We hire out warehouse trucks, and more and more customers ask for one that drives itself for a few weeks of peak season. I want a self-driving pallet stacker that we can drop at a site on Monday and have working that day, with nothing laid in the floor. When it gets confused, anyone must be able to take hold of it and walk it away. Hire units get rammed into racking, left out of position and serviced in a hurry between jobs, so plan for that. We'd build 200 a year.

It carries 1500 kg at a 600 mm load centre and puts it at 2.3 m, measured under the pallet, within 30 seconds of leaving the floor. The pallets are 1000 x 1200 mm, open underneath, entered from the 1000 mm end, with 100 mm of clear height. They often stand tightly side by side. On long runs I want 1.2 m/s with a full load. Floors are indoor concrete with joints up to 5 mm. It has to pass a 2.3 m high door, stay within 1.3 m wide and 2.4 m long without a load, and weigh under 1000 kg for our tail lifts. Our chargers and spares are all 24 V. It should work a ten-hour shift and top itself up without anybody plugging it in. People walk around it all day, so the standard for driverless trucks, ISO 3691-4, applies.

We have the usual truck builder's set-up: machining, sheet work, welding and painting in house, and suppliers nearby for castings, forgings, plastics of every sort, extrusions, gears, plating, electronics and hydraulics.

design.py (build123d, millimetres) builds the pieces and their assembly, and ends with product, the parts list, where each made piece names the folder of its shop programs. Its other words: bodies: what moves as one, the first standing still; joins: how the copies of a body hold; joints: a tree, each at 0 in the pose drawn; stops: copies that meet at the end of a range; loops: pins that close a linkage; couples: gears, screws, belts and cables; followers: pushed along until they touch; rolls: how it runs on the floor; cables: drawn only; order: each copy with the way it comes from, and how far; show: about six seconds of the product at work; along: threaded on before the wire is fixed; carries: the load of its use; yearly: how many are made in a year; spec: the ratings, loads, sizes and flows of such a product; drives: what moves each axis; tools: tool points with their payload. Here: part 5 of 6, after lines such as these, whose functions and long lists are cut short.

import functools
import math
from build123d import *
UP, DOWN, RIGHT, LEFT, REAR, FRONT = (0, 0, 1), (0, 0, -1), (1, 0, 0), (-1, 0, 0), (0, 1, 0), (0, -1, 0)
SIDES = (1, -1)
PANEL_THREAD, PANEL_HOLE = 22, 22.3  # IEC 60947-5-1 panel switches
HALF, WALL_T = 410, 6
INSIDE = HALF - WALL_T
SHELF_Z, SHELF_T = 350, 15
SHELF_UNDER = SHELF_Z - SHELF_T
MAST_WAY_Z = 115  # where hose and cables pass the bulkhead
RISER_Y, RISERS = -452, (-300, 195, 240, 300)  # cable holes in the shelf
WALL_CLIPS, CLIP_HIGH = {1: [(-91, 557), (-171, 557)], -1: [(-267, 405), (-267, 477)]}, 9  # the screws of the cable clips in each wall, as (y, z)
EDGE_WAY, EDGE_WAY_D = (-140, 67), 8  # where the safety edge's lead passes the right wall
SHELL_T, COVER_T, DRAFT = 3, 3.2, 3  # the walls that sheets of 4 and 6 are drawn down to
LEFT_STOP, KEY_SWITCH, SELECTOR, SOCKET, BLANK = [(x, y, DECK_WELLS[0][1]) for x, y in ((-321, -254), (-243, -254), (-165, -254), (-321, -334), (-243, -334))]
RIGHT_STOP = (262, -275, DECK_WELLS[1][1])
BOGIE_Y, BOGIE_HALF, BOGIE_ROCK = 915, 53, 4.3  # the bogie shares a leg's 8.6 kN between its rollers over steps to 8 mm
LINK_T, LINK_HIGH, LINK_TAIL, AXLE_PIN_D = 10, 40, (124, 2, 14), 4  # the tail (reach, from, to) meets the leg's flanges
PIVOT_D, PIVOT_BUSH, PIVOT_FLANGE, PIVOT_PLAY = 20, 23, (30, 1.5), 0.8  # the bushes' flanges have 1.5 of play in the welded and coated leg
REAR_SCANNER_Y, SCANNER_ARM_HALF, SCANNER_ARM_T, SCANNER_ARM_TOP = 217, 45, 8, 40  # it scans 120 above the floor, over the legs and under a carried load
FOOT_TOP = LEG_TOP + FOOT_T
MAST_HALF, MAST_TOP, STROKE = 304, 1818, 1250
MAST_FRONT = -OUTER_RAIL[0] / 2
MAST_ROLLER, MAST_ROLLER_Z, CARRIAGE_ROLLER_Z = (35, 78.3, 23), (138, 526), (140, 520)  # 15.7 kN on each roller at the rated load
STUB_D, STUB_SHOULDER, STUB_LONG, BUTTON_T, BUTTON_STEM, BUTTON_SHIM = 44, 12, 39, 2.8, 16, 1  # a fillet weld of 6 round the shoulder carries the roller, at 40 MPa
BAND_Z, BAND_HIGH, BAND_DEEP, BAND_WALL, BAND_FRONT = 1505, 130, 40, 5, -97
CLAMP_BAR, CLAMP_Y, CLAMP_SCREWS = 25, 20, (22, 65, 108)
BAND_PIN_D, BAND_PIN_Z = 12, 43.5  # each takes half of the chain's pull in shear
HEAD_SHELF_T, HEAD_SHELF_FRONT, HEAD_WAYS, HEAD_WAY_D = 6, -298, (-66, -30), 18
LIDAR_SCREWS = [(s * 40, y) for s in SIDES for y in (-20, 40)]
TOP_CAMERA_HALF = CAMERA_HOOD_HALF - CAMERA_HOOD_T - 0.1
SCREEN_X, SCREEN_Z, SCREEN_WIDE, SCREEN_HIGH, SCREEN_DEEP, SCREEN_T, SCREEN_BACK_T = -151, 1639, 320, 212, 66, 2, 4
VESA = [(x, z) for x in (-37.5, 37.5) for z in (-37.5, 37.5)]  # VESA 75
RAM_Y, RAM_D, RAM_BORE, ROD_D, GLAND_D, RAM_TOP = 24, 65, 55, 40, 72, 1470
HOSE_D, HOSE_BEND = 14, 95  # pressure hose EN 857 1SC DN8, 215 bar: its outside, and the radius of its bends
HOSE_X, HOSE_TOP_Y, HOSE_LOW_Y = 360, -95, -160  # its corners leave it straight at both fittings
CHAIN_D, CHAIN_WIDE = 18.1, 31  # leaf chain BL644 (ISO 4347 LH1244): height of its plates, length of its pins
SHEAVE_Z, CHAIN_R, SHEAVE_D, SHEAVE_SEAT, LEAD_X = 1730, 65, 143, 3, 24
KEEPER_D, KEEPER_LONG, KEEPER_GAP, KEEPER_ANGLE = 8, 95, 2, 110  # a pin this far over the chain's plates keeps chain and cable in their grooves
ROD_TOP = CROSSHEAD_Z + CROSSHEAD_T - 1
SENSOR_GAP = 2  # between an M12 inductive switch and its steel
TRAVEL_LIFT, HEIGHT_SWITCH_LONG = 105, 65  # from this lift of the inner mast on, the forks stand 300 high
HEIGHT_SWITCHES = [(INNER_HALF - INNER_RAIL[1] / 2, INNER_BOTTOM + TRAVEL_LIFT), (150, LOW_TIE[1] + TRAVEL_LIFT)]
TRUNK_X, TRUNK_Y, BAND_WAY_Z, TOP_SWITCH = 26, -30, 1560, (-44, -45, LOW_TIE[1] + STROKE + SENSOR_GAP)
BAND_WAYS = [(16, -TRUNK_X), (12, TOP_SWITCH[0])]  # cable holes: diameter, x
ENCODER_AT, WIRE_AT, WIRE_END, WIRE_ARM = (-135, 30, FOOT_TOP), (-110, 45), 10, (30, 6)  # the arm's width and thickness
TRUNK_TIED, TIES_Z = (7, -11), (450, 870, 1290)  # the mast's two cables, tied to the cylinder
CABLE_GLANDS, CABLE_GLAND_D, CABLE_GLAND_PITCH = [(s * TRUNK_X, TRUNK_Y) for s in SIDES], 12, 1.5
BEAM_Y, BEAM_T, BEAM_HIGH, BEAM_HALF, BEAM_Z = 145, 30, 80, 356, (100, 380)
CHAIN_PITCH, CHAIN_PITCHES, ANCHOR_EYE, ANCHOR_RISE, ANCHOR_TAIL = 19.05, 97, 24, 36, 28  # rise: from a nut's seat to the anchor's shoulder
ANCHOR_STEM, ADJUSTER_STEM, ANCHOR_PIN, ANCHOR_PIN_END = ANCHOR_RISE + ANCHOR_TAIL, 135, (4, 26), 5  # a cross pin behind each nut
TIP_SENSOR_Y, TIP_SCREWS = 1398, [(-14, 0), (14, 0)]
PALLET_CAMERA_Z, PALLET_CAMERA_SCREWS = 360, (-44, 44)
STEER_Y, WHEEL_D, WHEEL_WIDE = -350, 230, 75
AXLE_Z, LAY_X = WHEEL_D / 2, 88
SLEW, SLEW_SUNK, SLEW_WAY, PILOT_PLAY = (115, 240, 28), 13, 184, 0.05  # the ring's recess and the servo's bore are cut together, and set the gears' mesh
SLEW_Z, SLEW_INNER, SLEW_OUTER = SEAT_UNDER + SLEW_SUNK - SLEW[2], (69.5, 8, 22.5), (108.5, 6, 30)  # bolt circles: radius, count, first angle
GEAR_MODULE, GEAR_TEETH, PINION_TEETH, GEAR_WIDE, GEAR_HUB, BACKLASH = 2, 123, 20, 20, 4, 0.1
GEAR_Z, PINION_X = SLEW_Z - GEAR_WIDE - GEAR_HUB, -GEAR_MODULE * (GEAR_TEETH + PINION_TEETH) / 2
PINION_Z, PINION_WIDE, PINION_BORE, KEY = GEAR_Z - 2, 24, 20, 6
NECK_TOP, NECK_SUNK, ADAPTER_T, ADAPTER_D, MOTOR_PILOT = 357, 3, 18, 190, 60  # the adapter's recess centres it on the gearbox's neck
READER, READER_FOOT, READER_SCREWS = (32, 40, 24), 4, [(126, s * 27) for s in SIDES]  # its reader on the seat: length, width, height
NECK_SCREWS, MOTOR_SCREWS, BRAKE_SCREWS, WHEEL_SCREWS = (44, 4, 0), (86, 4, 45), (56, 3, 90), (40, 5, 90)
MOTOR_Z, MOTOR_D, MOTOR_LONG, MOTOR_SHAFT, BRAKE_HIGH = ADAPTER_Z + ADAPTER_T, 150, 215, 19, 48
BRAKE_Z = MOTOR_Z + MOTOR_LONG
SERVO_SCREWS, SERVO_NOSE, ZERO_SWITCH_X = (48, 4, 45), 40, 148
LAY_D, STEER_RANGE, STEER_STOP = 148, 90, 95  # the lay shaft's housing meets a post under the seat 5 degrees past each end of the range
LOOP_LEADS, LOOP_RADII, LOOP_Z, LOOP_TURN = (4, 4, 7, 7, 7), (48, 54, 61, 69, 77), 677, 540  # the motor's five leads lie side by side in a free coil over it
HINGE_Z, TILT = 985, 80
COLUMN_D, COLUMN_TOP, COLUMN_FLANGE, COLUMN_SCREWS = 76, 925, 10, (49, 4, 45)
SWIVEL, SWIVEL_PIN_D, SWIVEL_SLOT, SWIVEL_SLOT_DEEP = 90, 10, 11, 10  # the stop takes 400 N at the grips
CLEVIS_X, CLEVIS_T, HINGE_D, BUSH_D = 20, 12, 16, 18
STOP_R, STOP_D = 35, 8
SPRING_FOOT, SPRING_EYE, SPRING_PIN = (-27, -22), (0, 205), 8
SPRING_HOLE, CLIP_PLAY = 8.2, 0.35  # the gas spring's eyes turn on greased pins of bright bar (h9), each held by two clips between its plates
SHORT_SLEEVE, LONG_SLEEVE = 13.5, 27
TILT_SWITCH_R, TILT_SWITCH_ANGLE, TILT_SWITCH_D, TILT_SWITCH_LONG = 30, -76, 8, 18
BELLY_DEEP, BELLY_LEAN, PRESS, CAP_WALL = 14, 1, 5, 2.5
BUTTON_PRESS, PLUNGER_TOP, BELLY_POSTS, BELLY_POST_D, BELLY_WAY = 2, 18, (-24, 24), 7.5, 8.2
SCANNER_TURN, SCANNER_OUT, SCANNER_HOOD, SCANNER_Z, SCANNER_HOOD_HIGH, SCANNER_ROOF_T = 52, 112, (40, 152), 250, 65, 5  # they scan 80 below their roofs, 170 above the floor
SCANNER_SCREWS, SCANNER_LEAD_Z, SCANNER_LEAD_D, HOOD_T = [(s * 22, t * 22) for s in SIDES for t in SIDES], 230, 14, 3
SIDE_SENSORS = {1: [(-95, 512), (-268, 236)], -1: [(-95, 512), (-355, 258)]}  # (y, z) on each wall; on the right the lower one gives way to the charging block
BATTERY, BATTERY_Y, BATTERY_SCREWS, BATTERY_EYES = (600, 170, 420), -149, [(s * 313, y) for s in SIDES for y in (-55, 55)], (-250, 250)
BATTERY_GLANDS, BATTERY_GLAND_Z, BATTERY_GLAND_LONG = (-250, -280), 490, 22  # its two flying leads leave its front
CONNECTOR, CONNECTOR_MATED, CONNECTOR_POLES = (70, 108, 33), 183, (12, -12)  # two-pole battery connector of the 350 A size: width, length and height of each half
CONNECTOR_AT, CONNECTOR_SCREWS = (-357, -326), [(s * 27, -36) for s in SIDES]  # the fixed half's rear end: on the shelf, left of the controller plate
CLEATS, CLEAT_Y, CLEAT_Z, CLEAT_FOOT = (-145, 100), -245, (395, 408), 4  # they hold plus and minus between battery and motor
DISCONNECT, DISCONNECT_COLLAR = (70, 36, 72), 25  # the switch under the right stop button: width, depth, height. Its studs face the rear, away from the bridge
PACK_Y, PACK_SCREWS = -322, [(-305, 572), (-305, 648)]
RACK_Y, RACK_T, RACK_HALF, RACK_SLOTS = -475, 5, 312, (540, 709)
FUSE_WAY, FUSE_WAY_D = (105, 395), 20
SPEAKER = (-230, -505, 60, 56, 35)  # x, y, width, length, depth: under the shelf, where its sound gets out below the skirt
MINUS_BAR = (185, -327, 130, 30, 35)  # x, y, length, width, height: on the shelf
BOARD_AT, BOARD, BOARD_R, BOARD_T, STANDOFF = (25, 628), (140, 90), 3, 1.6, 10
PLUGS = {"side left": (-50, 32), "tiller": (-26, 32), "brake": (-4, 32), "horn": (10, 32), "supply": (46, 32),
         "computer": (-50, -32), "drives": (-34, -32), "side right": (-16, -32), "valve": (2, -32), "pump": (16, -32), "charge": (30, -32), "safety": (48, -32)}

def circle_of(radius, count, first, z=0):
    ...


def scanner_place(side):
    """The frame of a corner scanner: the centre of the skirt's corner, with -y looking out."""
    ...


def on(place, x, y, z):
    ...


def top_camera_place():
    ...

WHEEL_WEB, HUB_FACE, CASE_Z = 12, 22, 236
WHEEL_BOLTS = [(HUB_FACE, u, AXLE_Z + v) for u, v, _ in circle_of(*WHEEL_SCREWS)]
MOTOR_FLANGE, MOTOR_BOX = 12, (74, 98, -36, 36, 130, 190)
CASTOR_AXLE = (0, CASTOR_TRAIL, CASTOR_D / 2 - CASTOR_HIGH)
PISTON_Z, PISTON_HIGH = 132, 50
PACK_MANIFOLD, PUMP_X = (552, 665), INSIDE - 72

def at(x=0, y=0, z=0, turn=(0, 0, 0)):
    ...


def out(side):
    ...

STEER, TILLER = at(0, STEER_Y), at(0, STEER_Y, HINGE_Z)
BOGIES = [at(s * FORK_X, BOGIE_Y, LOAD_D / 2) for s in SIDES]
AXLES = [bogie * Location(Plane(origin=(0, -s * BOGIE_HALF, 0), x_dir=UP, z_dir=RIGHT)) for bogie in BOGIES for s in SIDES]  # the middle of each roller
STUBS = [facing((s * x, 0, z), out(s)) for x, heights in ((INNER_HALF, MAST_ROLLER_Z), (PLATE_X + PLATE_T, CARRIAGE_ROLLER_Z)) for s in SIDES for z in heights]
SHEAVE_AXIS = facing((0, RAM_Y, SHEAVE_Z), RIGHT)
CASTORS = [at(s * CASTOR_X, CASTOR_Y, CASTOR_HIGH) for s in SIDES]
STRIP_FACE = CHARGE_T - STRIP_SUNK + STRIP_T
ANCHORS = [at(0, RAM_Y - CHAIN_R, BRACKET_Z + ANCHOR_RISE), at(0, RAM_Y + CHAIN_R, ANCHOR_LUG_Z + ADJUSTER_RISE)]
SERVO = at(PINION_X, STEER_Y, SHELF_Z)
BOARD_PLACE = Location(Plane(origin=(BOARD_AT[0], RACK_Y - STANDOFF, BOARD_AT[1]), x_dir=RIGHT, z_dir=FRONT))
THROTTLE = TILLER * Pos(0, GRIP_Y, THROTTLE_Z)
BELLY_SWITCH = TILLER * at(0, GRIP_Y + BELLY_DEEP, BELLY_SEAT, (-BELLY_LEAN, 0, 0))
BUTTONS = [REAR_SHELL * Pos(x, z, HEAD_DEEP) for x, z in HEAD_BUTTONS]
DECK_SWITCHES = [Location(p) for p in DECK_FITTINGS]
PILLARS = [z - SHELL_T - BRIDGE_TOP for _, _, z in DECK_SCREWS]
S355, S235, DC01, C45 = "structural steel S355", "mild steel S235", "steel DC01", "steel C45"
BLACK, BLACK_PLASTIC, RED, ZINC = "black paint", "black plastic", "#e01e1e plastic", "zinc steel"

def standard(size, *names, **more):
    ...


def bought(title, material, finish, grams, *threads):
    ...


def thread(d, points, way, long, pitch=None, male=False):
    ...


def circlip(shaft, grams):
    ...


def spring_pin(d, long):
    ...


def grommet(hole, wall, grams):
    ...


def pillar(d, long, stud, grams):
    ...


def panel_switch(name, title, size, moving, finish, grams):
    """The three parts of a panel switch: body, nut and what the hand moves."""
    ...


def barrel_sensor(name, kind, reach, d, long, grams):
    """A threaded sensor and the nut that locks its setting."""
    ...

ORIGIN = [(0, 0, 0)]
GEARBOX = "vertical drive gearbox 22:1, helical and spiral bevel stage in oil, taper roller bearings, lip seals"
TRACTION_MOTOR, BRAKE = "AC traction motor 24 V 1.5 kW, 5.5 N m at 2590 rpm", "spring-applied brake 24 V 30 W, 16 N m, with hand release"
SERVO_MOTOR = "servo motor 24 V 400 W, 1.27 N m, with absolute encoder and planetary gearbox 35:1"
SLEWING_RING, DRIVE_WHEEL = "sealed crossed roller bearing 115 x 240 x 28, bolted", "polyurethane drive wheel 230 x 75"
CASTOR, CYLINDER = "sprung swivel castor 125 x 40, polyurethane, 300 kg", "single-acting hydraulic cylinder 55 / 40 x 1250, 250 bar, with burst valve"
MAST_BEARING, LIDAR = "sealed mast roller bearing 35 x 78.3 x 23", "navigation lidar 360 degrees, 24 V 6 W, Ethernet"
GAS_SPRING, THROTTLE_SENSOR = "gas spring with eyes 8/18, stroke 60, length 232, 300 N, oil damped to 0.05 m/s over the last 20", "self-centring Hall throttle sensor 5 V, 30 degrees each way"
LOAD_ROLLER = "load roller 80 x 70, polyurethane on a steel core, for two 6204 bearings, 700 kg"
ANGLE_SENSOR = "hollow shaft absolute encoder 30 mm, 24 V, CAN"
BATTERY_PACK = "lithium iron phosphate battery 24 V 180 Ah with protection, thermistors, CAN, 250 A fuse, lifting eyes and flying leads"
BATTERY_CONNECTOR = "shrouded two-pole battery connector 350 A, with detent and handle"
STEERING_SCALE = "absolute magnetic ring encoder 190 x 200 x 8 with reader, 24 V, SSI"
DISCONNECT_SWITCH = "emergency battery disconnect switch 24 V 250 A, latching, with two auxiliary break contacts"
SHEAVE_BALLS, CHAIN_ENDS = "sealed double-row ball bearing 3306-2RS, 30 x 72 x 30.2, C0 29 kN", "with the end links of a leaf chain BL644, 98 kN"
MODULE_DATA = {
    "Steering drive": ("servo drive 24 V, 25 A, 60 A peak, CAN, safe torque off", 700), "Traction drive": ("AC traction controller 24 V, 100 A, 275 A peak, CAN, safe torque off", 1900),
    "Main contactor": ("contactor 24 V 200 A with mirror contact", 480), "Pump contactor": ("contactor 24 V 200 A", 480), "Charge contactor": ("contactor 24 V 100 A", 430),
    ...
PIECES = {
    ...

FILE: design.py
    **standard("ISO4026 M4x5", "Angle set screw"),
    **standard("TAPPING 3.5x13", "Throttle screw", "Shell screw"),
    **standard("TAPPING 4.2x16", "Side hood screw"),
    **standard("ISO4032 M8", "Strip nut"),
    **standard("ISO7040 M12", "Sheave nut"),
    **standard("ISO4032 M16", "Anchor nut"),
    **standard("ISO4035 M16", "Anchor lock nut"),
    **standard("DIN1587 M8", "Hoop nut", finish="blackened steel"),
    **standard("DIN6799 7", "Spring clip", finish="blackened steel"),
    "Swivel pin": spring_pin(SWIVEL_PIN_D, 26), "Shaft pin": spring_pin(6, 45), "Stop pin": spring_pin(STOP_D, 18), "Band pin": spring_pin(BAND_PIN_D, 2 * CLAMP_BAR),
    "Axle pin": spring_pin(AXLE_PIN_D, LINK_HIGH), "Anchor pin": spring_pin(*ANCHOR_PIN), "Keeper pin": spring_pin(KEEPER_D, KEEPER_LONG),
    **standard("BEARING 6204", "Load bearing inner", "Load bearing outer"),
    "Tiller bearing inner": bought("sealed ball bearing 6006-2RS, 30 x 55 x 13", "bearing steel 100Cr6", "steel", 40),
    "Tiller bearing outer": bought("sealed ball bearing 6006-2RS, 30 x 55 x 13", "bearing steel 100Cr6", "steel", 76),
    "Sheave bearing inner": bought(SHEAVE_BALLS, "bearing steel 100Cr6", "steel", 170),  # the pair bears 58 kN at rest, 1.8 times the chain's two falls
    "Sheave bearing outer": bought(SHEAVE_BALLS, "bearing steel 100Cr6", "steel", 360),
    "Mast roller inner": bought(MAST_BEARING, "bearing steel 100Cr6", "steel", 150),
    "Mast roller outer": bought(MAST_BEARING, "bearing steel 100Cr6", "steel", 410),
    "Bogie circlip": circlip(PIVOT_D, 1.3), "Roller circlip": circlip(35, 4.1), "Spindle circlip": circlip(30, 3.2), "Hinge circlip": circlip(HINGE_D, 0.76),
    "Load shim": bought("shim ring DIN 988 20 x 28 x 1", "spring steel", "steel", 2.4),
    "Bogie bush": bought("flanged composite plain bush 20 x 23 x 11.5", "phosphor bronze", "bronze", 13),
    "Guide shim": bought("shim ring DIN 988 16 x 22 x 1, chosen from 0.2 to 2 for 0.2 of side play", "spring steel", "steel", 1.4),
    "Sheave shim": bought("support washer DIN 988 S 30 x 42 x 2", "spring steel", "steel", 10),
    **dict.fromkeys(("Sheave washer", "Rod washer"), bought("hardened clamping washer DIN 6340 M12, 13 x 35 x 5", C45, "blackened steel", 32)),
    "Pinion washer": bought("shaft end washer 6.6 x 28 x 3", S235, ZINC, 14),
    "Pinion key": bought("parallel key DIN 6885 B 6 x 6 x 20", C45, "steel", 5.6),
    "Belly screw": bought("thread-forming screw for plastics 3.5 x 10 with a flange of 11", "bolt steel 23MnB4", ZINC, 1.7, thread(3.5, ORIGIN, DOWN, 10, -1.575, male=True)),
    "Hinge bush": bought("flanged composite plain bush 16 x 18 x 12", "phosphor bronze", "bronze", 6),
    "Short sleeve": bought(f"spacer sleeve {SPRING_HOLE} x 12 x {SHORT_SLEEVE}", "PA6", BLACK_PLASTIC, 1),
    "Long sleeve": bought(f"spacer sleeve {SPRING_HOLE} x 12 x {LONG_SLEEVE}", "PA6", BLACK_PLASTIC, 2),
    "Deck sleeve": bought("compression limiter M6, 6.2 x 8 x 3", S235, ZINC, 0.5),
    "Charging block sleeve": bought("compression limiter M6, 6.2 x 8 x 10", S235, ZINC, 1.5),
    "Plate grommet": grommet(FUSE_WAY_D, RACK_T, 3), "Skirt grommet": grommet(SCANNER_LEAD_D, WALL_T, 2), "Shelf grommet": grommet(HEAD_WAY_D, HEAD_SHELF_T, 2),
    "Large band grommet": grommet(BAND_WAYS[0][0], BAND_WALL, 2), "Small band grommet": grommet(BAND_WAYS[1][0], BAND_WALL, 1),
    "Wall grommet": grommet(EDGE_WAY_D, WALL_T, 0.5), "Slot trim": bought("edge trim for a 5 mm panel, 1200 long", "EPDM rubber", "black rubber", 22),
    "Cable gland": bought("cable gland M12 x 1.5 for cables of 3 to 6.5 mm", "PA6", BLACK_PLASTIC, 4, thread(CABLE_GLAND_D, ORIGIN, DOWN, 8, CABLE_GLAND_PITCH, male=True)),
    "Wall clip": bought("cable tie mount with an M4 insert", "PA6", BLACK_PLASTIC, 2, thread(4, ORIGIN, UP, CLIP_HIGH - 1)),
    "Loop clamp": bought("strain relief clamp for five cables", "PA6", BLACK_PLASTIC, 24), "Cleat": bought("stand-off cleat for two cables of 9 mm", "PA6", BLACK_PLASTIC, 16),
    "Board standoff": pillar(3, STANDOFF, 6, 2),
    "Long pillar": pillar(6, PILLARS[0], 10, 58), "Short pillar": pillar(6, PILLARS[2], 10, 36), "Middle pillar": pillar(6, PILLARS[3], 10, 43),

    "Load roller": bought(LOAD_ROLLER, S235, "steel", 750), "Load tread": bought(LOAD_ROLLER, "TPU", "dark grey plastic", 190),
    "Castor plate": bought(CASTOR, S235, ZINC, 500), "Castor fork": bought(CASTOR, S235, ZINC, 1600), "Castor wheel": bought(CASTOR, "TPU", "#e08a1e plastic", 900),
    "Gearbox case": bought(GEARBOX, "cast iron", "dark grey paint", 17000, thread(8, circle_of(*SLEW_INNER, GEAR_Z), DOWN, 16), thread(8, circle_of(*NECK_SCREWS, NECK_TOP), DOWN, 20)),
    "Gearbox output": bought(GEARBOX, "case-hardening steel 16MnCr5", "steel", 4200, thread(12, WHEEL_BOLTS, RIGHT, 20)),
    "Gearbox lay shaft": bought(GEARBOX, "case-hardening steel 16MnCr5", "steel", 2200),
    "Gearbox input": bought(GEARBOX, "case-hardening steel 16MnCr5", "steel", 900),
    "Wheel rim": bought(DRIVE_WHEEL, "cast iron", "dark grey paint", 4400), "Wheel tyre": bought(DRIVE_WHEEL, "TPU", "#e08a1e plastic", 1300),
    "Slewing inner ring": bought(SLEWING_RING, "bearing steel 100Cr6", "steel", 2500),
    "Slewing outer ring": bought(SLEWING_RING, "bearing steel 100Cr6", "steel", 4300, thread(8, circle_of(*SLEW_OUTER), UP, SLEW[2])),
    "Traction stator": bought(TRACTION_MOTOR, "aluminium A356", "dark grey paint", 11000, thread(6, circle_of(*BRAKE_SCREWS, MOTOR_LONG), DOWN, 16)),
    "Traction rotor": bought(TRACTION_MOTOR, C45, "steel", 6000),
    "Brake body": bought(BRAKE, S235, ZINC, 2900, thread(4, [(s * 35, 0, BRAKE_HIGH) for s in SIDES], DOWN, 10)), "Brake disc": bought(BRAKE, S235, "steel", 400),
    "Motor encoder": bought("two-channel magnetic safety encoder 5 V, 64 pulses, without bearings", "PA6", BLACK_PLASTIC, 90),
    "Steering case": bought(SERVO_MOTOR, "aluminium 6061-T6", BLACK, 2900),
    "Steering output": bought(SERVO_MOTOR, "alloy steel 42CrMo4", "steel", 900, thread(6, [(0, 0, PINION_Z + 0.5 - SHELF_Z)], UP, 16)),
    "Steering rotor": bought(SERVO_MOTOR, C45, "steel", 400),
    "Steering scale": bought(STEERING_SCALE, "stainless steel 303", "stainless steel", 170), "Steering reader": bought(STEERING_SCALE, "aluminium 6061-T6", "aluminium", 70),
    "Cylinder barrel": bought(CYLINDER, S355, BLACK, 11800), "Cylinder rod": bought(CYLINDER, C45, "chrome", 15000, thread(12, [(0, 0, ROD_TOP)], DOWN, 28)),
    "Chain anchor": bought(f"chain anchor M16 x {ANCHOR_STEM} {CHAIN_ENDS}", "alloy steel 42CrMo4", "blackened steel", 330, thread(16, ORIGIN, DOWN, ANCHOR_STEM, male=True)),
    "Chain adjuster": bought(f"chain anchor M16 x {ADJUSTER_STEM} {CHAIN_ENDS}", "alloy steel 42CrMo4", "blackened steel", 440, thread(16, ORIGIN, DOWN, ADJUSTER_STEM, male=True)),
    "Cable tensioner": bought("sprung cable tensioner 30 N, stroke 70, with a clamp for 6 mm and a stud M6", "stainless steel 303", "stainless steel", 120, thread(6, ORIGIN, DOWN, 12, male=True)),
    "Power pack": bought("hydraulic power pack 24 V 3 kW, pump 2.5 cm3, 180 bar relief, check and proportional lowering valve, 6 l tank with breather", "aluminium 6061-T6", "dark grey paint", 21000,
                         thread(8, [(INSIDE, y - PACK_Y, z) for y, z in PACK_SCREWS], LEFT, 18)),
    "Height encoder": bought("draw-wire encoder 3 m, 24 V, CAN", "aluminium 6061-T6", BLACK, 480),
    "Wire end": bought("swaged wire end with stud M5 x 8", "stainless steel 303", "stainless steel", 6, thread(5, ORIGIN, UP, 8, male=True)),
    "Cable tie": {**bought("cable tie 4.8 x 300, black", "PA6", BLACK_PLASTIC, 2), "flexible": True},
    "Battery": bought(BATTERY_PACK, DC01, "dark grey paint", 58000),
    "Battery socket": bought(BATTERY_CONNECTOR, "PC", RED, 300), "Battery plug": bought(BATTERY_CONNECTOR, "PC", RED, 360),
    "Safety edge": bought("pressure-sensitive safety edge 15 x 25, 2040 long, self-adhesive, with 8k2 end resistor", "EPDM rubber", "black rubber", 570),
    **{name: bought(title, "aluminium 6061-T6" if grams > 600 else "PA6", "aluminium" if grams > 600 else "dark grey plastic", grams) for name, (title, grams) in MODULE_DATA.items()},
    "Lidar": bought(LIDAR, "aluminium A380", BLACK, 1000, thread(5, LIDAR_SCREWS, UP, 12)), "Lidar cap": bought(LIDAR, "PC", RED, 150),
    "Scanner": bought("safety laser scanner 270 degrees, 24 V 3 W, protective field to 3 m, eight fields picked by three input pairs, two safe outputs", "PC", BLACK_PLASTIC, 330,
                      thread(4, SCANNER_SCREWS, DOWN, 10)),
    "Top camera": bought("depth camera for obstacles, 24 V 4 W", "aluminium 6061-T6", BLACK, 160, *[thread(4, [(s * TOP_CAMERA_HALF, 0, 0)], out(-s), 10) for s in SIDES]),
    "Pallet camera": bought("depth camera for pallets, 24 V 6 W", "aluminium 6061-T6", "dark grey paint", 320, thread(4, [(x, 0, 0) for x in PALLET_CAMERA_SCREWS], FRONT, 10)),
    "Side sensor": bought("photoelectric distance sensor 24 V 1 W", "PC", BLACK_PLASTIC, 35),
    "Tip sensor": bought("photoelectric fork tip sensor 24 V 1 W", "PC", "dark grey plastic", 45, thread(4, TIP_SCREWS, DOWN, 10)),
    "Carriage hub": bought("sensor junction box, 6 ports, 24 V with Ethernet", "PA6", BLACK_PLASTIC, 140),
    "Screen": bought("touch panel 12 inch, 24 V 15 W, VESA 75, with Ethernet and input ports", "aluminium 6061-T6", "#10243c plastic", 2200, thread(4, [(x, 0, z) for x, z in VESA], FRONT, 10)),
    **barrel_sensor("Zero switch", "inductive", 4, 12, 80, 45), **barrel_sensor("Top switch", "inductive", 8, 12, 80, 45),
    **barrel_sensor("Height switch", "two-channel flush inductive safety", 4, 12, HEIGHT_SWITCH_LONG, 38),
    **barrel_sensor("Pallet switch", "diffuse photoelectric", 30, 12, 35, 22), **barrel_sensor("Tilt switch", "two-channel inductive safety", 3, TILT_SWITCH_D, TILT_SWITCH_LONG, 6),
    "Gas spring tube": bought(GAS_SPRING, S235, BLACK, 98), "Gas spring rod": bought(GAS_SPRING, "steel C35", "blackened steel", 68),
    "Throttle case": bought(THROTTLE_SENSOR, "PA6", BLACK_PLASTIC, 45), "Throttle rotor": bought(THROTTLE_SENSOR, "PA6", BLACK_PLASTIC, 15),
    "Angle sensor case": bought(ANGLE_SENSOR, "aluminium 6061-T6", "aluminium", 110), "Angle sensor rotor": bought(ANGLE_SENSOR, "aluminium 6061-T6", "aluminium", 40, thread(4, [(0, -20, -27)], REAR, 5)),
    **panel_switch("Left stop", "emergency stop button 22 mm, head 40, two break contacts, 24 V 4 A", PANEL_THREAD, "head", RED, 48),
    "Right stop body": bought(DISCONNECT_SWITCH, "PA6", BLACK_PLASTIC, 380, thread(PANEL_THREAD, ORIGIN, UP, 14, 1, male=True)),
    "Right stop plunger": bought(DISCONNECT_SWITCH, "stainless steel 303", "stainless steel", 30, thread(8, [(0, 0, DISCONNECT_COLLAR + PRESS)], UP, 12, male=True)),
    "Right stop nut": bought("collar nut M22 x 1 of the disconnect switch", "PA6", RED, 16, thread(PANEL_THREAD, ORIGIN, UP, 17, 1)),
    "Right stop head": bought("mushroom knob 60, M8", "PA6", RED, 45, thread(8, [(0, 0, DISCONNECT_COLLAR + PRESS)], UP, 15)),
    "Blank plug": bought("square blanking plug for a 22 mm panel hole", "PA6", BLACK_PLASTIC, 6, thread(PANEL_THREAD, ORIGIN, DOWN, 14, 1, male=True)),
    "Blank plug nut": bought("panel nut M22 x 1", "PA6", BLACK_PLASTIC, 3, thread(PANEL_THREAD, ORIGIN, UP, 4, 1)),
    **panel_switch("Key switch", "key switch 22 mm with detent, off, on and a sprung reset position, 24 V 4 A", PANEL_THREAD, "lock", "chrome", 72),
    **panel_switch("Selector", "selector switch 22 mm with detent, automatic and manual, two contacts, 24 V 4 A", PANEL_THREAD, "knob", "#1e78dc plastic", 44),
    **panel_switch("Socket", "service socket 22 mm with cap", PANEL_THREAD, "cap", "chrome", 40),
    **panel_switch("Belly switch", "plunger switch 16 mm with return spring and two positive break contacts, trips at 2 of 6 mm, 24 V 2 A", 16, "plunger", BLACK_PLASTIC, 16),
    **panel_switch("Push button", "push button 16 mm with return spring, 24 V 2 A", 16, "cap", "dark grey plastic", 12),
}


# ---------------------------------------------------------------- bodies and joins

def some(name, *numbers):
    return [f"{name}-{k}" for k in numbers]


def every(name, count):
    return some(name, *range(1, count + 1))


def one(*names):
    return [f"{name}-1" for name in names]


def pairs(kind, firsts, seconds):
    """Each of the first copies joined to its partner; a single partner serves them all."""
    return [[a, b, kind] for a, b in zip(firsts, seconds * len(firsts) if len(seconds) == 1 else seconds)]


def rollers_on(*numbers):
    return [copy for name in ("Roller stub", "Mast roller inner", "Roller circlip", "Guide shim", "Guide button") for copy in some(name, *numbers)]


WALLS = one("Right wall", "Left wall")
BODIES = {
    "frame": [],
    "drive": [*one("Gearbox case", "Ring gear", "Slewing inner ring", "Motor adapter", "Steering scale", "Traction stator", "Brake body", "Motor encoder"), *every("Ring gear screw", 8),
              *every("Adapter screw", 4), *every("Motor screw", 4), *every("Brake screw", 3), *every("Encoder screw", 2)],
    "wheel": [*one("Gearbox output", "Wheel rim", "Wheel tyre"), *every("Wheel screw", 5)],
    "lay shaft": one("Gearbox lay shaft"),
    "traction rotor": one("Gearbox input", "Traction rotor", "Brake disc"),
    "pinion": one("Steering output", "Steering pinion", "Pinion key", "Pinion washer", "Pinion screw"),
    "steering rotor": one("Steering rotor"),
    "inner mast": [*every("Inner rail", 2), *every("Crosshead cheek", 2), *rollers_on(1, 2, 3, 4), *every("Sheave bearing inner", 2), *every("Sheave shim", 2),
                   *one("Top tie", "Bottom tie", "Crosshead plate", "Cylinder rod", "Rod washer", "Rod screw", "Sheave spacer", "Sheave pin", "Sheave washer", "Sheave nut", "Keeper pin")],
    "sheave": ["Sheave-1", *every("Sheave bearing outer", 2)],
    "carriage": [*one("Lower beam", "Upper beam", "Anchor lug", "Camera guard", "Guard floor", "Fork shaft", "Pallet camera", "Carriage hub"), *rollers_on(5, 6, 7, 8),
                 *[copy for name in ("Carriage plate", "Shaft pin", "Fork top", "Fork heel", "Fork nose", "Fork conduit", "Tip sensor") for copy in every(name, 2)],
                 *[copy for name in ("Pallet flap", "Pallet switch", "Pallet switch nut", "Pallet camera screw", "Hub screw") for copy in every(name, 2)],
                 *[copy for name in ("Carriage ear", "Fork side", "Tip screw", "Flap screw") for copy in every(name, 4)],
                 *one("Chain adjuster", "Cable tensioner", "Wire arm", "Wire end"), "Anchor nut-2", "Anchor lock nut-2", "Anchor pin-2"],
    **{f"mast roller {k}": [f"Mast roller outer-{k}"] for k in range(1, 9)},
    **{f"bogie {k}": [*[copy for name in ("Bogie link", "Bogie bush", "Load axle", "Load spacer") for copy in some(name, 2 * k - 1, 2 * k)],
                      *[copy for name in ("Axle pin", "Load shim", "Load bearing inner") for copy in some(name, *range(4 * k - 3, 4 * k + 1))]] for k in (1, 2)},
    **{f"load roller {k}": [f"Load roller-{k}", f"Load tread-{k}", *some("Load bearing outer", 2 * k - 1, 2 * k)] for k in range(1, 5)},
    **{f"castor {k}": [f"Castor fork-{k}"] for k in (1, 2)},
    **{f"castor wheel {k}": [f"Castor wheel-{k}"] for k in (1, 2)},
    "clevis": [*one("Tiller spindle", "Tiller spacer", "Spindle circlip", "Swivel pin", "Angle sensor rotor", "Angle set screw", "Tilt switch", "Tilt switch nut", "Spring pin"),
               *[copy for name in ("Tiller bearing inner", "Clevis cheek", "Hinge bush", "Stop pin", "Short sleeve", "Spring clip") for copy in every(name, 2)]],
    "tiller": [*every("Arm side", 2), *one("Arm web", "Hinge pin", "Hinge circlip", "Spring axle", "Front shell", "Rear shell", "Throttle case", "Belly switch body", "Belly switch nut"),
               *every("Long sleeve", 2), *some("Spring clip", 3, 4), *every("Head screw", 4), *every("Shell screw", 8), *every("Throttle screw", 2),
               *[copy for part in ("body", "nut") for copy in every(f"Push button {part}", 3)]],
    "spring rod": one("Gas spring rod"),
    "spring tube": one("Gas spring tube"),
    "throttle": one("Throttle rotor", "Throttle shaft", "Right wing", "Left wing"),
    "belly button": ["Belly button-1", *every("Belly screw", 2)], "belly plunger": one("Belly switch plunger"),
    **{f"push button {k}": [f"Push button cap-{k}"] for k in (1, 2, 3)},
    "left stop": one("Left stop head"), "right stop": one("Right stop plunger", "Right stop head"), "key": one("Key switch lock"), "selector": one("Selector knob"),
}

JOINS = [
    # MAG fillet welds: chassis, legs and outer mast
    *pairs("weld", [*every("Leg bar", 4), *every("Outer rail", 2), *one("Cross bar", "Bulkhead")], one("Mast foot")),
    *pairs("weld", [*every("Leg bar", 4), *every("Outer rail", 2), *WALLS, "Drive shelf-1"], one("Bulkhead")),
    *pairs("weld", [*some("Leg bar", 2, 3), "Scanner arm-1"], one("Cross bar")), *pairs("weld", some("Leg flange", 2, 4), one("Mast foot")),
    *pairs("weld", some("Leg flange", 1, 1, 2, 2, 3, 3, 4, 4), some("Leg bar", 1, 2, 1, 2, 3, 4, 3, 4)),
    *pairs("weld", [*WALLS, "Upper skirt-1", "Drive seat-1", *every("Castor stool", 2)], one("Drive shelf")),
    *pairs("weld", [*WALLS, *every("Scanner roof", 2), *every("Scanner hood", 2)], one("Upper skirt")),
    *pairs("weld", [*WALLS, *some("Bumper lug", 5, 6)], one("Lower skirt")),
    *pairs("weld", [*every("Bridge ledge", 2), *some("Bumper lug", 1, 3, 2, 4)], WALLS * 3),
    *pairs("weld", every("Scanner hood", 2), every("Scanner roof", 2)),
    *pairs("weld", every("Mast lug", 2), every("Outer rail", 2)),
    # inner mast
    *pairs("weld", [*every("Inner rail", 2), *every("Crosshead cheek", 2)], one("Top tie")),
    *pairs("weld", every("Inner rail", 2), one("Bottom tie")),
    *pairs("weld", every("Crosshead cheek", 2), one("Crosshead plate")),
    *pairs("weld", every("Roller stub", 8), [*some("Inner rail", 1, 1, 2, 2), *some("Carriage plate", 1, 1, 2, 2)]),
    # band and post
    *pairs("weld", [*every("Band end", 2), *every("Band ear", 2), *one("Anchor bracket", "Post", "Screen back")], one("Band")),
    *pairs("weld", every("Band lug", 2), every("Band end", 2)),
    *pairs("weld", one("Post back", "Head shelf", "Head gusset", "Screen back"), one("Post")),
    *pairs("weld", one("Head gusset", "Camera hood"), one("Head shelf")),
    ["Cylinder stay-1", "Anchor bracket-1", "weld"],
    # carriage and forks
    *[join for beam in one("Lower beam", "Upper beam") for join in pairs("weld", [*every("Carriage plate", 2), *every("Carriage ear", 4), "Camera guard-1"], [beam])],
    ["Anchor lug-1", "Lower beam-1", "weld"], ["Wire arm-1", "Upper beam-1", "weld"], ["Guard floor-1", "Camera guard-1", "weld"],
    *[join for name in ("Fork top", "Fork heel", "Fork nose") for join in pairs("weld", every("Fork side", 4), some(name, 1, 1, 2, 2))],
    *[join for name in ("Fork heel", "Fork nose", "Fork conduit") for join in pairs("weld", every(name, 2), every("Fork top", 2))],
    # tiller
    *pairs("weld", every("Clevis cheek", 2), one("Tiller spindle")),
    *pairs("weld", every("Arm side", 2), one("Arm web")),
    # press fits
    *pairs("press", every("Guide button", 8), every("Roller stub", 8)),  # in use the rail's web keeps each one in
    *pairs("press", every("Load bearing outer", 8), some("Load roller", 1, 1, 2, 2, 3, 3, 4, 4)),
    *pairs("press", every("Bogie bush", 4), every("Bogie link", 4)), *pairs("press", every("Axle pin", 8) * 2, [*some("Bogie link", 1, 2, 1, 2, 3, 4, 3, 4), *some("Load axle", 1, 1, 2, 2, 3, 3, 4, 4)]),
    *pairs("press", every("Anchor pin", 2), one("Chain anchor", "Chain adjuster")), *pairs("press", every("Crosshead cheek", 2), one("Keeper pin")),
    *pairs("press", every("Sheave bearing outer", 2), one("Sheave")), *pairs("press", every("Steering post", 2), one("Drive seat")),
    *pairs("press", every("Tiller bearing outer", 2), one("Tiller column")),
    *pairs("press", [*every("Hinge bush", 2), *every("Stop pin", 2)], every("Clevis cheek", 2) * 2),
    *pairs("press", every("Shaft pin", 2), one("Fork shaft")), *pairs("press", every("Band pin", 2) * 2, [*every("Band lug", 2), *every("Mast lug", 2)]),
    ["Swivel pin-1", "Tiller spindle-1", "press"],
    # the battery's plug, grommets, ties and the loose collar
    ["Battery plug-1", "Battery socket-1", "snap"],
    *pairs("snap", [*every("Large band grommet", 2), *every("Small band grommet", 2)], one("Band")),
    *pairs("snap", every("Skirt grommet", 2), one("Upper skirt")), *pairs("snap", every("Shelf grommet", 2), one("Head shelf")), ["Plate grommet-1", "Controller plate-1", "snap"],
    *pairs("snap", every("Slot trim", 2), one("Controller plate")), ["Wall grommet-1", "Right wall-1", "snap"],
    *pairs("tie", every("Cable tie", 3), one("Cylinder barrel")), ["Column collar-1", "Deck-1", "rests"],
    # methacrylate adhesive, the safety edge's own tape, and retaining compound
    *pairs("glue", every("Cover strap", 4), one("Cover")), ["Safety edge-1", "Bumper plate-1", "glue"], ["Steering scale-1", "Motor adapter-1", "glue"],
]


# ---------------------------------------------------------------- joints and drives

def joint(name, kind, on_body, moves, place, axis, **more):
    return {"name": name, "type": kind, "on": on_body, "moves": moves, "at": list(place.position), "axis": list(axis), **more}


BEVEL_RATIO, GEARBOX_RATIO, SERVO_RATIO = 6.2, 22, 35
THROW, BELLY_AXIS = 30, Vector(DOWN).rotate(Axis.X, -BELLY_LEAN)
JOINTS = [
    joint("steering", "hinge", "frame", "drive", STEER * Pos(0, 0, SLEW_Z), UP, range=[-STEER_RANGE, STEER_RANGE]),
    joint("traction", "hinge", "drive", "wheel", STEER * Pos(0, 0, AXLE_Z), LEFT),
    joint("lay shaft", "hinge", "drive", "lay shaft", STEER * Pos(LAY_X, 0, CASE_Z), UP),
    joint("traction rotor", "hinge", "drive", "traction rotor", STEER * Pos(0, 0, MOTOR_Z), UP),
    joint("pinion", "hinge", "frame", "pinion", SERVO, UP),
    joint("steering rotor", "hinge", "frame", "steering rotor", SERVO * Pos(0, 0, 150), UP),
    joint("lift", "slide", "frame", "inner mast", at(0, RAM_Y, PISTON_Z), UP, range=[0, STROKE]),
    joint("carriage", "slide", "inner mast", "carriage", at(0, 0, CARRIAGE_ROLLER_Z[0]), UP, range=[0, STROKE]),
    joint("sheave", "hinge", "inner mast", "sheave", SHEAVE_AXIS, RIGHT),
    *[joint(f"mast roller {k}", "hinge", "inner mast" if k < 5 else "carriage", f"mast roller {k}", place * Pos(0, 0, STUB_SHOULDER + MAST_ROLLER[2] / 2), RIGHT) for k, place in enumerate(STUBS, 1)],
    *[joint(f"bogie {k}", "hinge", "frame", f"bogie {k}", place, LEFT, range=[-BOGIE_ROCK, BOGIE_ROCK], holds_by="load") for k, place in enumerate(BOGIES, 1)],  # only an uneven floor rocks it
    *[joint(f"load roller {k}", "hinge", f"bogie {(k + 1) // 2}", f"load roller {k}", axle, LEFT) for k, axle in enumerate(AXLES, 1)],
    *[joint(f"castor {k}", "hinge", "frame", f"castor {k}", place, UP) for k, place in enumerate(CASTORS, 1)],
    *[joint(f"castor wheel {k}", "hinge", f"castor {k}", f"castor wheel {k}", place * Pos(CASTOR_AXLE), LEFT) for k, place in enumerate(CASTORS, 1)],
    joint("swivel", "hinge", "frame", "clevis", STEER * Pos(0, 0, COLUMN_TOP), UP, range=[-SWIVEL, SWIVEL], holds_by="hand"),
    joint("tilt", "hinge", "clevis", "tiller", TILLER, RIGHT, range=[0, TILT], holds_by="hand"),  # let go, the gas spring swings it upright, where it brakes
    joint("spring foot", "hinge", "clevis", "spring rod", TILLER * Pos(0, *SPRING_FOOT), RIGHT),
    joint("gas spring", "slide", "spring rod", "spring tube", TILLER * Pos(0, *SPRING_EYE), Vector(0, *SPRING_EYE) - Vector(0, *SPRING_FOOT), range=[-50, 0]),
    joint("throttle", "hinge", "tiller", "throttle", THROTTLE, RIGHT, range=[-THROW, THROW], holds_by=one("Throttle rotor", "Throttle case")),
    joint("belly button", "slide", "tiller", "belly button", BELLY_SWITCH, BELLY_AXIS, range=[0, PRESS], holds_by=one("Belly switch plunger", "Belly switch body")),  # the switch's spring lifts it against its two screws
    joint("belly plunger", "slide", "tiller", "belly plunger", BELLY_SWITCH, BELLY_AXIS, range=[0, PRESS], holds_by=one("Belly switch plunger", "Belly switch body")),
    *[joint(f"push button {k}", "slide", "tiller", f"push button {k}", place, FRONT, range=[0, BUTTON_PRESS], holds_by=[f"Push button cap-{k}", f"Push button body-{k}"]) for k, place in enumerate(BUTTONS, 1)],
    joint("left stop", "slide", "frame", "left stop", DECK_SWITCHES[0], DOWN, range=[0, PRESS], holds_by=one("Left stop head", "Left stop body")),
    joint("right stop", "slide", "frame", "right stop", DECK_SWITCHES[1], DOWN, range=[0, PRESS], holds_by=one("Right stop plunger", "Right stop body")),
    joint("key", "hinge", "frame", "key", DECK_SWITCHES[2], DOWN, range=[0, 90], holds_by=one("Key switch lock", "Key switch body")),
    joint("selector", "hinge", "frame", "selector", DECK_SWITCHES[3], DOWN, range=[0, 90], holds_by=one("Selector knob", "Selector body")),
]
STOPS = [
    *[{"joint": "lift", "at": end, "between": one("Cylinder rod", "Cylinder barrel")} for end in (0, STROKE)],
    *[{"joint": f"bogie {k}", "at": s * BOGIE_ROCK, "between": [f"Bogie link-{2 * k}", f"Leg flange-{2 * k - (s < 0)}"]} for k in (1, 2) for s in SIDES],
    *[{"joint": "swivel", "at": s * SWIVEL, "between": one("Swivel pin", "Tiller column")} for s in SIDES],
    *[{"joint": "tilt", "at": end, "between": one("Arm side", "Stop pin")} for end in (0, TILT)],
    {"joint": "belly button", "at": 0, "between": one("Belly screw", "Rear shell")},
    {"joint": "belly button", "at": PRESS, "between": one("Belly button", "Rear shell")},
]
COUPLES = [
    {"follows": "pinion", "drive": "steering", "ratio": -GEAR_TEETH / PINION_TEETH, "between": one("Steering pinion", "Ring gear")},
    {"follows": "steering rotor", "drive": "pinion", "ratio": SERVO_RATIO, "between": one("Steering rotor", "Steering output"), "unit": True},
    {"follows": "lay shaft", "drive": "traction", "ratio": BEVEL_RATIO, "between": one("Gearbox lay shaft", "Gearbox output"), "unit": True},
    {"follows": "traction rotor", "drive": "lay shaft", "ratio": -GEARBOX_RATIO / BEVEL_RATIO, "between": one("Gearbox input", "Gearbox lay shaft"), "unit": True},
    {"follows": "carriage", "drive": "lift", "ratio": 1, "cable": True},  # by the leaf chain
]
DRIVES = [
    {"joint": "steering", "by": one("Steering case", "Steering rotor"), "rated": 273, "peak": 600, "speed": 84},
    {"joint": "traction", "by": one("Traction stator", "Traction rotor"), "rated": 121, "peak": 300, "speed": 706, "brake": True},
    # 7.75 l/min at 170 bar take 2.6 of the pack's 3 kW; the relief opens at 180. Weight and payload ask 33 kN, with friction 35.5, and 38 with the load 100 mm off centre.
    {"joint": "lift", "by": one("Cylinder barrel", "Cylinder rod"), "rated": 40400, "peak": 42800, "speed": 54, "brake": True},
]


# ---------------------------------------------------------------- cables

def lead(d, finish, *corners, body="frame", bend=None):
    """A cable along corners, with bends of 3.6 diameters or of the radius bend. A body's name among the corners holds for those that follow."""
    points = []
    for corner in corners:
        if isinstance(corner, str):
            body = corner
        else:
            points.append((body, Vector(*corner)))
    ways = [(b - a).normalized() for (_, a), (_, b) in zip(points, points[1:])]
    through = [(*points[0], ways[0])]
    for (body, point), before, after in zip(points[1:], ways, ways[1:]):
        run = (bend or 3.6 * d) * math.tan(math.radians(before.get_angle(after)) / 2)
        through += [(body, point - before * run, before), (body, point + after * run, after)] if run > 0.5 else [(body, point, after)]
    through.append((*points[-1], ways[-1]))
    return {"d": d, "finish": finish, "through": [[body, list(point), list(way)] for body, point, way in through]}


def over_sheave(x, rising, falling):
    """Joins two leads over the top of the sheave."""
    turns = [math.radians(a) for a in range(0, 181, 45)]
    arc = [["inner mast", [x, RAM_Y - CHAIN_R * math.cos(a), SHEAVE_Z + CHAIN_R * math.sin(a)], [0, math.sin(a), math.cos(a)]] for a in turns]
    return {**rising, "through": rising["through"] + arc + falling["through"]}

def steering_loop(k, finish, start, *tail):
    """A motor lead. It rises from start on the drive, winds a free coil that follows the steering, and leaves by the clamp at the upper slot."""
    d, radius, (first, z) = LOOP_LEADS[k], LOOP_RADII[k], start
    rising = lead(d, finish, (first, STEER_Y - 3.6 * d - 1, z), (first, STEER_Y - 3.6 * d - 1, LOOP_Z), (first, STEER_Y, LOOP_Z), body="drive")
    coil = []
    for angle in (*range(45, 226, 45), *range(360, LOOP_TURN, 45)):
        radial = Vector(RIGHT).rotate(Axis.Z, angle)
        point = Vector(0, STEER_Y, LOOP_Z + (HIGH_SLOT - LOOP_Z) * angle / LOOP_TURN) + radial * (radius + (first - radius) * max(1 - angle / 180, 0))
        coil.append(["drive" if angle < 360 else "frame", list(point), list(Vector(UP).cross(radial))])
    leaving = lead(d, finish, (-radius, STEER_Y, HIGH_SLOT), *tail)
    return {**rising, "through": rising["through"] + coil + leaving["through"]}


def slot(x, behind, z, front, end):
    """Through a slot of the controller plate, and up or down to a terminal at the height end."""
    return [(x, behind, z), (x, front, z), (x, front, end)]


def plug(name, layer, z=None):
    """The last corners of a lead that ends in one of the control board's sockets."""
    x, y, level = on(BOARD_PLACE, *PLUGS[name], BOARD_T)
    return [*([(x, layer, z)] if z else []), (x, layer, level), (x, y, level)]


def plug_from_behind(name, z):
    x = BOARD_AT[0] + PLUGS[name][0]
    return [(x, -458, z), (x, -458, HIGH_SLOT), *plug(name, -510, HIGH_SLOT)]


def under(switch, z):
    x, y, floor = switch
    return [(x, y, floor - 1.8 * PANEL_THREAD), (x, y, z)]


def on_tiller(*points):
    return [on(TILLER, *p) for p in points]


def up_the_mast(k):
    """From the network switch down the left side, through the bulkhead and up along the cylinder."""
    x, side = -228 - 12 * k, SIDES[k]
    return [*reversed(slot(x, -430, HIGH_SLOT, -502, TOP_ROW)), (x - 118, -240, HIGH_SLOT), (x - 118, -240, MAST_WAY_Z), (x - 118, -130 + 12 * k, MAST_WAY_Z), (-18 - 9 * k, -130 + 12 * k, MAST_WAY_Z),
            (-18 - 9 * k, TRUNK_Y, MAST_WAY_Z), (-18 - 9 * k, TRUNK_Y, 200), *[(TRUNK_TIED[0] * side, TRUNK_TIED[1], z) for z in (400, 1340)], (TRUNK_X * side, TRUNK_Y, 1410)]


def from_scanner(side):
    place = scanner_place(side)
    return [on(place, 0, 30 - SCANNER_OUT, SCANNER_LEAD_Z - SCANNER_Z), on(place, 0, -20, SCANNER_LEAD_Z - SCANNER_Z)]


def side_pair(side, *way):
    """From the lower side sensor along way to the splitter at the upper one."""
    (high_y, high_z), (low_y, low_z) = SIDE_SENSORS[side]
    x = side * 388
    return lead(4, SHEATH, (side * HALF, low_y, low_z), (x, low_y, low_z), *way, (x, high_y, high_z - 2.5), (side * HALF, high_y, high_z - 2.5))


def from_upper(side):
    """The first corners of the lead that leaves the upper side sensor."""
    y, z = SIDE_SENSORS[side][0]
    return [(side * HALF, y, z + 2.5), (side * CLIP_X, y, z + 2.5)]


def to_safety(x, *corners):
    """Along corners behind the controller plate, and through the nearer slot to the safety controller."""
    _, behind, z = corners[-1]
    return [*corners, *(slot(x, behind, HIGH_SLOT, -500, MIDDLE_ROW) if z > HIGH_SLOT else slot(x, behind, 534, -495, MIDDLE_UNDER))]


def to_safety_front(x, *corners):
    """Likewise, over the other leads in the lower slot to the safety controller's front row."""
    return [*corners, *slot(x, corners[-1][1], 546, -538, MIDDLE_UNDER)]


def from_height_switch(k):
    """Along the shelf's underside and up through a riser."""
    (x, z), riser, level = HEIGHT_SWITCHES[k], RISERS[2] + 5 * SIDES[k], SHELF_UNDER - 12
    return [(x, MAST_FRONT - HEIGHT_SWITCH_LONG, z), (x, -150, z), (x, -150, level), (riser, -240, level), (riser, -460, level), (riser, -460, 370), (riser, -465, 400)]


def to_plug(k, *way):
    """A flying lead of the battery: from its gland along way, and down into the plug's front."""
    x, end = CONNECTOR_AT[0] + CONNECTOR_POLES[k], CONNECTOR_AT[1] - CONNECTOR_MATED
    gland = (BATTERY_GLANDS[k], BATTERY_Y - BATTERY[1] / 2 - BATTERY_GLAND_LONG, BATTERY_GLAND_Z)
    return [gland, (gland[0], way[0], BATTERY_GLAND_Z), (x, way[1], BATTERY_GLAND_Z), (x, end - 34, BATTERY_GLAND_Z), (x, end - 34, POLE_Z), (x, end, POLE_Z)]


def from_socket(k, y, x):
    """Back from the battery's socket to y, and from x on through both cleats."""
    pole = CONNECTOR_AT[0] + CONNECTOR_POLES[k]
    return [(pole, CONNECTOR_AT[1], POLE_Z), (pole, y, POLE_Z), (x, CLEAT_Y, CLEAT_Z[k])]


PLUS, MINUS, SHEATH = "red rubber", "black rubber", "dark grey rubber"
SWITCH_PINS = ((PLUS, -2.5), (MINUS, 2.5))
LOW_SLOT, HIGH_SLOT = RACK_SLOTS
LOW_ROW, MIDDLE_UNDER, MIDDLE_ROW, TOP_ROW = 505, 578, 678, 740  # the units' terminal faces
LANE_Z, CLIP_X = 565, INSIDE - CLIP_HIGH - 2
DATA_Z, POLE_Z, BAR_X, BAR_TOP = SHELF_Z + BATTERY[2] + 20, SHELF_Z + CONNECTOR[2] / 2, MINUS_BAR[0], SHELF_Z + MINUS_BAR[4]
DISCONNECT_UNDER, DISCONNECT_REAR, SERVICE_LOOP_Z = RIGHT_STOP[2] - SHELL_T - DISCONNECT[2], RIGHT_STOP[1] + DISCONNECT[1] / 2, 848
CHAIN_END = ANCHOR_EYE + 2 * CHAIN_PITCH + CHAIN_D / 2
SCREEN_REAR, HUB_Y = BAND_FRONT - SCREEN_BACK_T, BEAM_Y + BEAM_T / 2
CAMERA_LEAD = on(top_camera_place(), -26, 15, 6)
STRIP_END = HALF + STRIP_FACE - 40

# Supply rails
#   battery, 24 V 180 Ah, 250 A fuse inside: by flying leads to its plug on the shelf, through the disconnect switch (the right stop button) and to the fuse holder.
#     With the plug out no lead of the truck is live. Both leads of the disconnect lie in a loop over the battery, which lets the deck rise 200.
#   power, 200 A fuse, 25 mm2: main contactor to the traction drive (78 A, 200 A peak) and the pump contactor (150 A; the truck only creeps while it lifts).
#   steering, 40 A fuse behind the main contactor, 4 mm2: steering drive (21 A, 48 A peak).
#   charging, 100 A fuse, 16 mm2: charge contactor from the brass strips (75 A). A tap on the strips' side, with a 10 A fuse in line, starts the converter
#     through its diode input, so that the charger wakes a flat or switched-off truck; the diode keeps the strips dead.
#   logic, 20 A fuse, 2.5 mm2: fuse block and converter (24 V 10 A, 8 A drawn) to computer, network switch, wireless client, safety controller and control board.
#   Every minus lead returns to the bar on the shelf. Grey leads have several cores. Lugs and small plugs aren't drawn, and each lead ends on its
#   terminal's face, simplified. Leads through the spindle, the glands and the fork conduits are drawn in first, and then get their crimped contacts or field plugs.
# Safety controller, which needs neither computer nor network to stop the truck
#   inputs, 28 of 32. Two channels each: both stop buttons, all three scanners, safety edge, belly switch, tilt switch, selector, both height switches, motor encoder
#     (looped through its drive) and steering angle. One each: the main contactor's mirror contact, and the key's reset position, which alone ends a stop by button or edge.
#   steering angle: one channel is the servo's encoder, looped through its drive, the other the scale on the steered unit. If they part by 3 degrees the truck stops.
#   outputs, 11 of 12: safe torque off of both drives, main contactor, the brake's feed (1.3 A), the feed of lowering valve (1 A) and pump contactor (0.5 A),
#     and three complementary pairs, which each scanner's cable takes to its field inputs.
#   fork height, in both modes: only while the second height switch is covered and the first is not, with the forks 300 to 400 high, may the truck pass 0.3 m/s.
#     Steering at that speed asks 0.2 m/s2, and with 1500 kg at full lift, 100 off centre, the truck tips at 0.44. At travel height it tips at 1.3,
#     and beyond 10 degrees of steering is held to 0.7 m/s.
#   automatic: eight fields, which are straight, left and right in either direction, creeping, and creeping with the forks down. Laden, the brake gives 1.3 m/s2.
#     Body first, 1.42 m/s: the field reaches 1.3 m past the bumper, and the truck stops in 1.0 with its response.
#     Forks first, 0.8 m/s: the rear scanner looks under the load to 2.3 m, which is 1.0 past a 1200 pallet, and the truck stops in 0.4.
#     That scanner is muted only while the first height switch is covered, when forks and pallet stand in its plane.
#     The corner scanners look 170 above the floor, at legs and at the lying test piece of ISO 3691-4, which is 200 high. What is lower is left to the top camera,
#     which stops the truck through the computer and is no safety device, and to the edge.
#   manual: the scanners rest, it allows 1.1 m/s at travel height while the tilt switch is covered, and the belly switch ends travel towards the operator.
# Drivers and inputs
#   traction drive: three phases and encoder of the traction motor. Steering drive: servo, its encoder, zero switch and the tiller's angle sensor.
#   control board: brake (with a fast clamp and read-back), lowering valve, pump and charge contactor, horn; tiller head, four side sensors; CAN to computer and drives.
#   computer: battery and height encoder by CAN. The draw wire reads the carriage itself: if that stands still while the valve is open, the forks have landed,
#     and lowering stops before the chain goes slack. Network switch: service socket, safety controller, screen (lidar, top camera, top switch) and
#     carriage hub (pallet camera, pallet switches, tip sensors), the last two each by one cable for power and Ethernet.
CABLES = [
    over_sheave(0, lead(CHAIN_D, "blackened steel", on(ANCHORS[0], 0, 0, CHAIN_END), on(ANCHORS[0], 0, 0, CHAIN_END + 20)),
                lead(CHAIN_D, "blackened steel", on(ANCHORS[1], 0, 0, CHAIN_END + 20), on(ANCHORS[1], 0, 0, CHAIN_END), body="carriage")),
    lead(HOSE_D, MINUS, (HOSE_X, PACK_Y + 76, 600), (HOSE_X, HOSE_TOP_Y, 600), (HOSE_X, HOSE_LOW_Y, MAST_WAY_Z), (0, HOSE_LOW_Y, MAST_WAY_Z), (0, RAM_Y - 47, MAST_WAY_Z), bend=HOSE_BEND),
    lead(1, "stainless steel", (*WIRE_AT, FOOT_TOP + 84), "carriage", (*WIRE_AT, BEAM_Z[1] - WIRE_END)),
    # power
    lead(9, PLUS, *to_plug(0, -300, -400)), lead(9, MINUS, *to_plug(1, -285, -385)),
    lead(9, PLUS, *from_socket(0, -296, -262), (165, CLEAT_Y, CLEAT_Z[0]), *[(x, y, SERVICE_LOOP_Z) for x, y in ((165, CLEAT_Y), (165, -125), (245, -125), (245, DISCONNECT_REAR))]),
    lead(9, PLUS, *[(x, y, SERVICE_LOOP_Z) for x, y in ((280, DISCONNECT_REAR), (280, -108), (140, -108), (140, -255))], (140, -255, 780),
         (FUSE_WAY[0], -434, 780), (FUSE_WAY[0], -434, FUSE_WAY[1]), (FUSE_WAY[0], -500, FUSE_WAY[1]), (140, -500, FUSE_WAY[1])),
    *[lead(9, PLUS, (x, -500, 410), (x, -500, 435)) for x in (146, 260)],
    lead(9, PLUS, (152, -515, 492), (178, -515, 492)),
    lead(9, PLUS, (130, -525, LOW_ROW), (130, -525, LOW_SLOT), (62, -525, LOW_SLOT), (62, -525, LOW_ROW)),
    lead(9, PLUS, (PUMP_X - 70, PACK_Y, 705), (200, PACK_Y, 705), (200, -430, 705), *slot(200, -430, LOW_SLOT, -510, LOW_ROW)),
    lead(7, PLUS, (STRIP_END, -273, 298), (300, -273, 298), (300, RISER_Y, 298), (300, RISER_Y, 400), (270, RISER_Y, 460), *slot(270, RISER_Y, LOW_SLOT, -505, LOW_ROW)),
    lead(4, PLUS, (256, -490, LOW_ROW), (256, -490, MIDDLE_UNDER)),
    lead(9, PLUS, (-120, -492, 390), (-148, -492, 390)), lead(5, PLUS, (-195, -492, 396), (-195, -492, 405)),
    *[lead(d, finish, (-120, -510, z), (-155, -510, z)) for d, finish, z in ((5, MINUS, 475), (4, SHEATH, 425))],
    lead(4, PLUS, (270, -497, FUSE_WAY[1]), (310, -497, FUSE_WAY[1]), (310, -497, 768), (280, -497, 768)),
    lead(9, MINUS, *from_socket(1, -282, -290), (145, CLEAT_Y, CLEAT_Z[1]), (145, CLEAT_Y, 480), (BAR_X, -298, 480), (BAR_X, -298, BAR_TOP)),
    lead(9, MINUS, (PUMP_X - 70, PACK_Y, 755), (BAR_X, PACK_Y, 755), (BAR_X, PACK_Y, BAR_TOP)),
    lead(9, MINUS, (BAR_X, -350, BAR_TOP), (BAR_X, -350, LOW_SLOT), (132, -430, LOW_SLOT), (132, -502, LOW_SLOT), (35, -502, LOW_SLOT), (35, -502, LOW_ROW)),
    lead(7, MINUS, (STRIP_END, -273, 340), (345, -273, 340), (345, -222, 340), (345, -222, 430), (305, -245, 430), (222, -245, 430), (BAR_X, -274, 430), (BAR_X, -274, BAR_TOP)),
    lead(4, MINUS, (BAR_X, -378, BAR_TOP), (BAR_X, -378, 660), (220, -452, 660), *slot(220, -452, HIGH_SLOT, -503, TOP_ROW)),
    # motors, brake and encoders
    steering_loop(0, SHEATH, (22, BRAKE_Z + BRAKE_HIGH + 26), (-LOOP_RADII[0], -500, HIGH_SLOT), (-LOOP_RADII[0], -500, LOW_ROW)),
    steering_loop(1, SHEATH, (50, BRAKE_Z + BRAKE_HIGH), (-LOOP_RADII[1], -520, HIGH_SLOT), *plug("brake", -520, HIGH_SLOT)),
    *[steering_loop(k, "orange rubber", (x, MOTOR_Z + MOTOR_BOX[5]), (-LOOP_RADII[k], -500, HIGH_SLOT), (-LOOP_RADII[k], -500, LOW_ROW)) for k, x in enumerate((78, 86, 94), 2)],
    lead(7, "orange rubber", (PINION_X - 5, STEER_Y - 42, LOW_SLOT), (PINION_X - 5, -410, LOW_SLOT), *slot(-165, -455, LOW_SLOT, -505, LOW_ROW)),
    lead(4, SHEATH, (PINION_X, STEER_Y, 600), (PINION_X, STEER_Y, 625), (-185, -450, 625), *slot(-185, -450, LOW_SLOT, -500, LOW_ROW)),
    lead(4, SHEATH, (ZERO_SWITCH_X, STEER_Y, GEAR_Z + SENSOR_GAP + 80), (ZERO_SWITCH_X, STEER_Y, 420), (ZERO_SWITCH_X, -255, 420), (-200, -255, 420), (-200, -450, 420), *slot(-200, -450, LOW_SLOT, -500, LOW_ROW)),
    lead(4, SHEATH, *to_safety_front(141, (122, STEER_Y, SHELF_Z + READER[2]), (122, STEER_Y, 440), (141, -446, 440))),
    lead(4, SHEATH, (-22, STEER_Y - 22, 806), (-100, -450, 806), (-215, -450, 806), *slot(-215, -450, LOW_SLOT, -500, LOW_ROW)),
    lead(4, SHEATH, (230, PACK_Y - 43, 600), (230, -450, 600), *slot(230, -450, 534, -515, LANE_Z), *plug("valve", -515, LANE_Z)),
    lead(4, SHEATH, (ENCODER_AT[0] + 32, 12, MAST_WAY_Z), (-38, 12, MAST_WAY_Z), (-38, -106, MAST_WAY_Z), (-368, -106, MAST_WAY_Z), (-368, -240, MAST_WAY_Z), (-368, -240, 534),
         *slot(-270, -440, 534, -500, MIDDLE_UNDER)),
    # between the units on the controller plate
    *[lead(4, SHEATH, *ends) for ends in (((260, -495, TOP_ROW), (260, -495, MIDDLE_ROW)), ((226, -495, 600), (201, -495, 600)), ((146, -488, MIDDLE_UNDER), (146, -488, LOW_ROW)),
                                           ((-190, -495, MIDDLE_ROW), (-190, -495, TOP_ROW)), ((-165, -495, 785), (-135, -495, 785)))],
    lead(4, SHEATH, (245, -492, MIDDLE_ROW), (245, -492, 728), (-110, -492, 728), (-110, -492, MIDDLE_ROW)),
    lead(4, SHEATH, (230, -510, MIDDLE_ROW), (230, -510, 696), *plug("supply", -510, 696)),
    lead(4, SHEATH, (111, -510, 596), *plug("safety", -510)),
    *[lead(4, SHEATH, (x, layer, MIDDLE_UNDER), (x, layer, 558), (drive, layer, 558), (drive, layer, LOW_ROW)) for x, layer, drive in ((118, -491, 12), (126, -484, -175))],
    lead(4, SHEATH, (194, -527, MIDDLE_ROW), (194, -527, 722), (-140, -527, 722), (-175, -503, 722), (-175, -503, TOP_ROW)),
    lead(4, SHEATH, (-90, -510, 596), *plug("computer", -510)),
    lead(4, SHEATH, *plug("drives", -510, LOW_ROW)),
    lead(4, SHEATH, (SPEAKER[0], SPEAKER[1] + SPEAKER[3] / 2, 312), (SPEAKER[0], RISER_Y, 312), (RISERS[0], RISER_Y, 312), (RISERS[0], RISER_Y, 600), (RISERS[0], -464, 745), (10, -464, 745), *plug_from_behind("horn", 745)),
    *[lead(4, SHEATH, (x, layer, LOW_ROW), (x, layer, LANE_Z), *plug(name, layer, LANE_Z)) for name, x, layer in (("pump", 214, -521), ("charge", 284, -527))],
    lead(4, SHEATH, (-125, BATTERY_Y - 72, DATA_Z), (-125, -442, DATA_Z), *slot(-125, -442, HIGH_SLOT, -502, MIDDLE_ROW)),
    # deck, scanners, safety edge and side sensors
    lead(4, SHEATH, *to_safety(150, *under(LEFT_STOP, 799), (150, -458, 799))),
    lead(4, SHEATH, *to_safety(168, (275, RIGHT_STOP[1], DISCONNECT_UNDER), (275, RIGHT_STOP[1], 803), (168, -452, 803))),
    lead(4, SHEATH, *under(KEY_SWITCH, 812), (KEY_SWITCH[0], -464, 812), (204, -464, 812), *slot(204, -464, HIGH_SLOT, -503, TOP_ROW)),
    lead(4, SHEATH, *to_safety(186, *[(x + 5, y, z) for x, y, z in under(KEY_SWITCH, 792)], (KEY_SWITCH[0] + 5, -464, 792), (186, -464, 792))),
    lead(4, SHEATH, *to_safety(134, *under(SELECTOR, 772), (SELECTOR[0], -450, 772), (134, -450, 772))),
    lead(5, SHEATH, *under(SOCKET, 780), (-262, -450, 780), *slot(-262, -450, HIGH_SLOT, -500, TOP_ROW)),
    lead(5, SHEATH, *to_safety(176, *from_scanner(1), (201, -452, SCANNER_LEAD_Z), (201, -452, 380), (176, -452, 460))),
    lead(5, SHEATH, *to_safety(165, *from_scanner(-1), (193, -545, SCANNER_LEAD_Z), (193, -459, SCANNER_LEAD_Z), (193, -459, 380), (165, -459, 460))),
    lead(5, SHEATH, *to_safety(154, (0, REAR_SCANNER_Y - 30, 70), (0, 165, 70), (42, 130, 70), (42, 92, 70), (42, 92, MAST_WAY_Z), (42, -110, MAST_WAY_Z), (188, -110, MAST_WAY_Z),
                               (188, -110, 300), (188, -448, 300), (188, -448, 380), (154, -448, 460))),
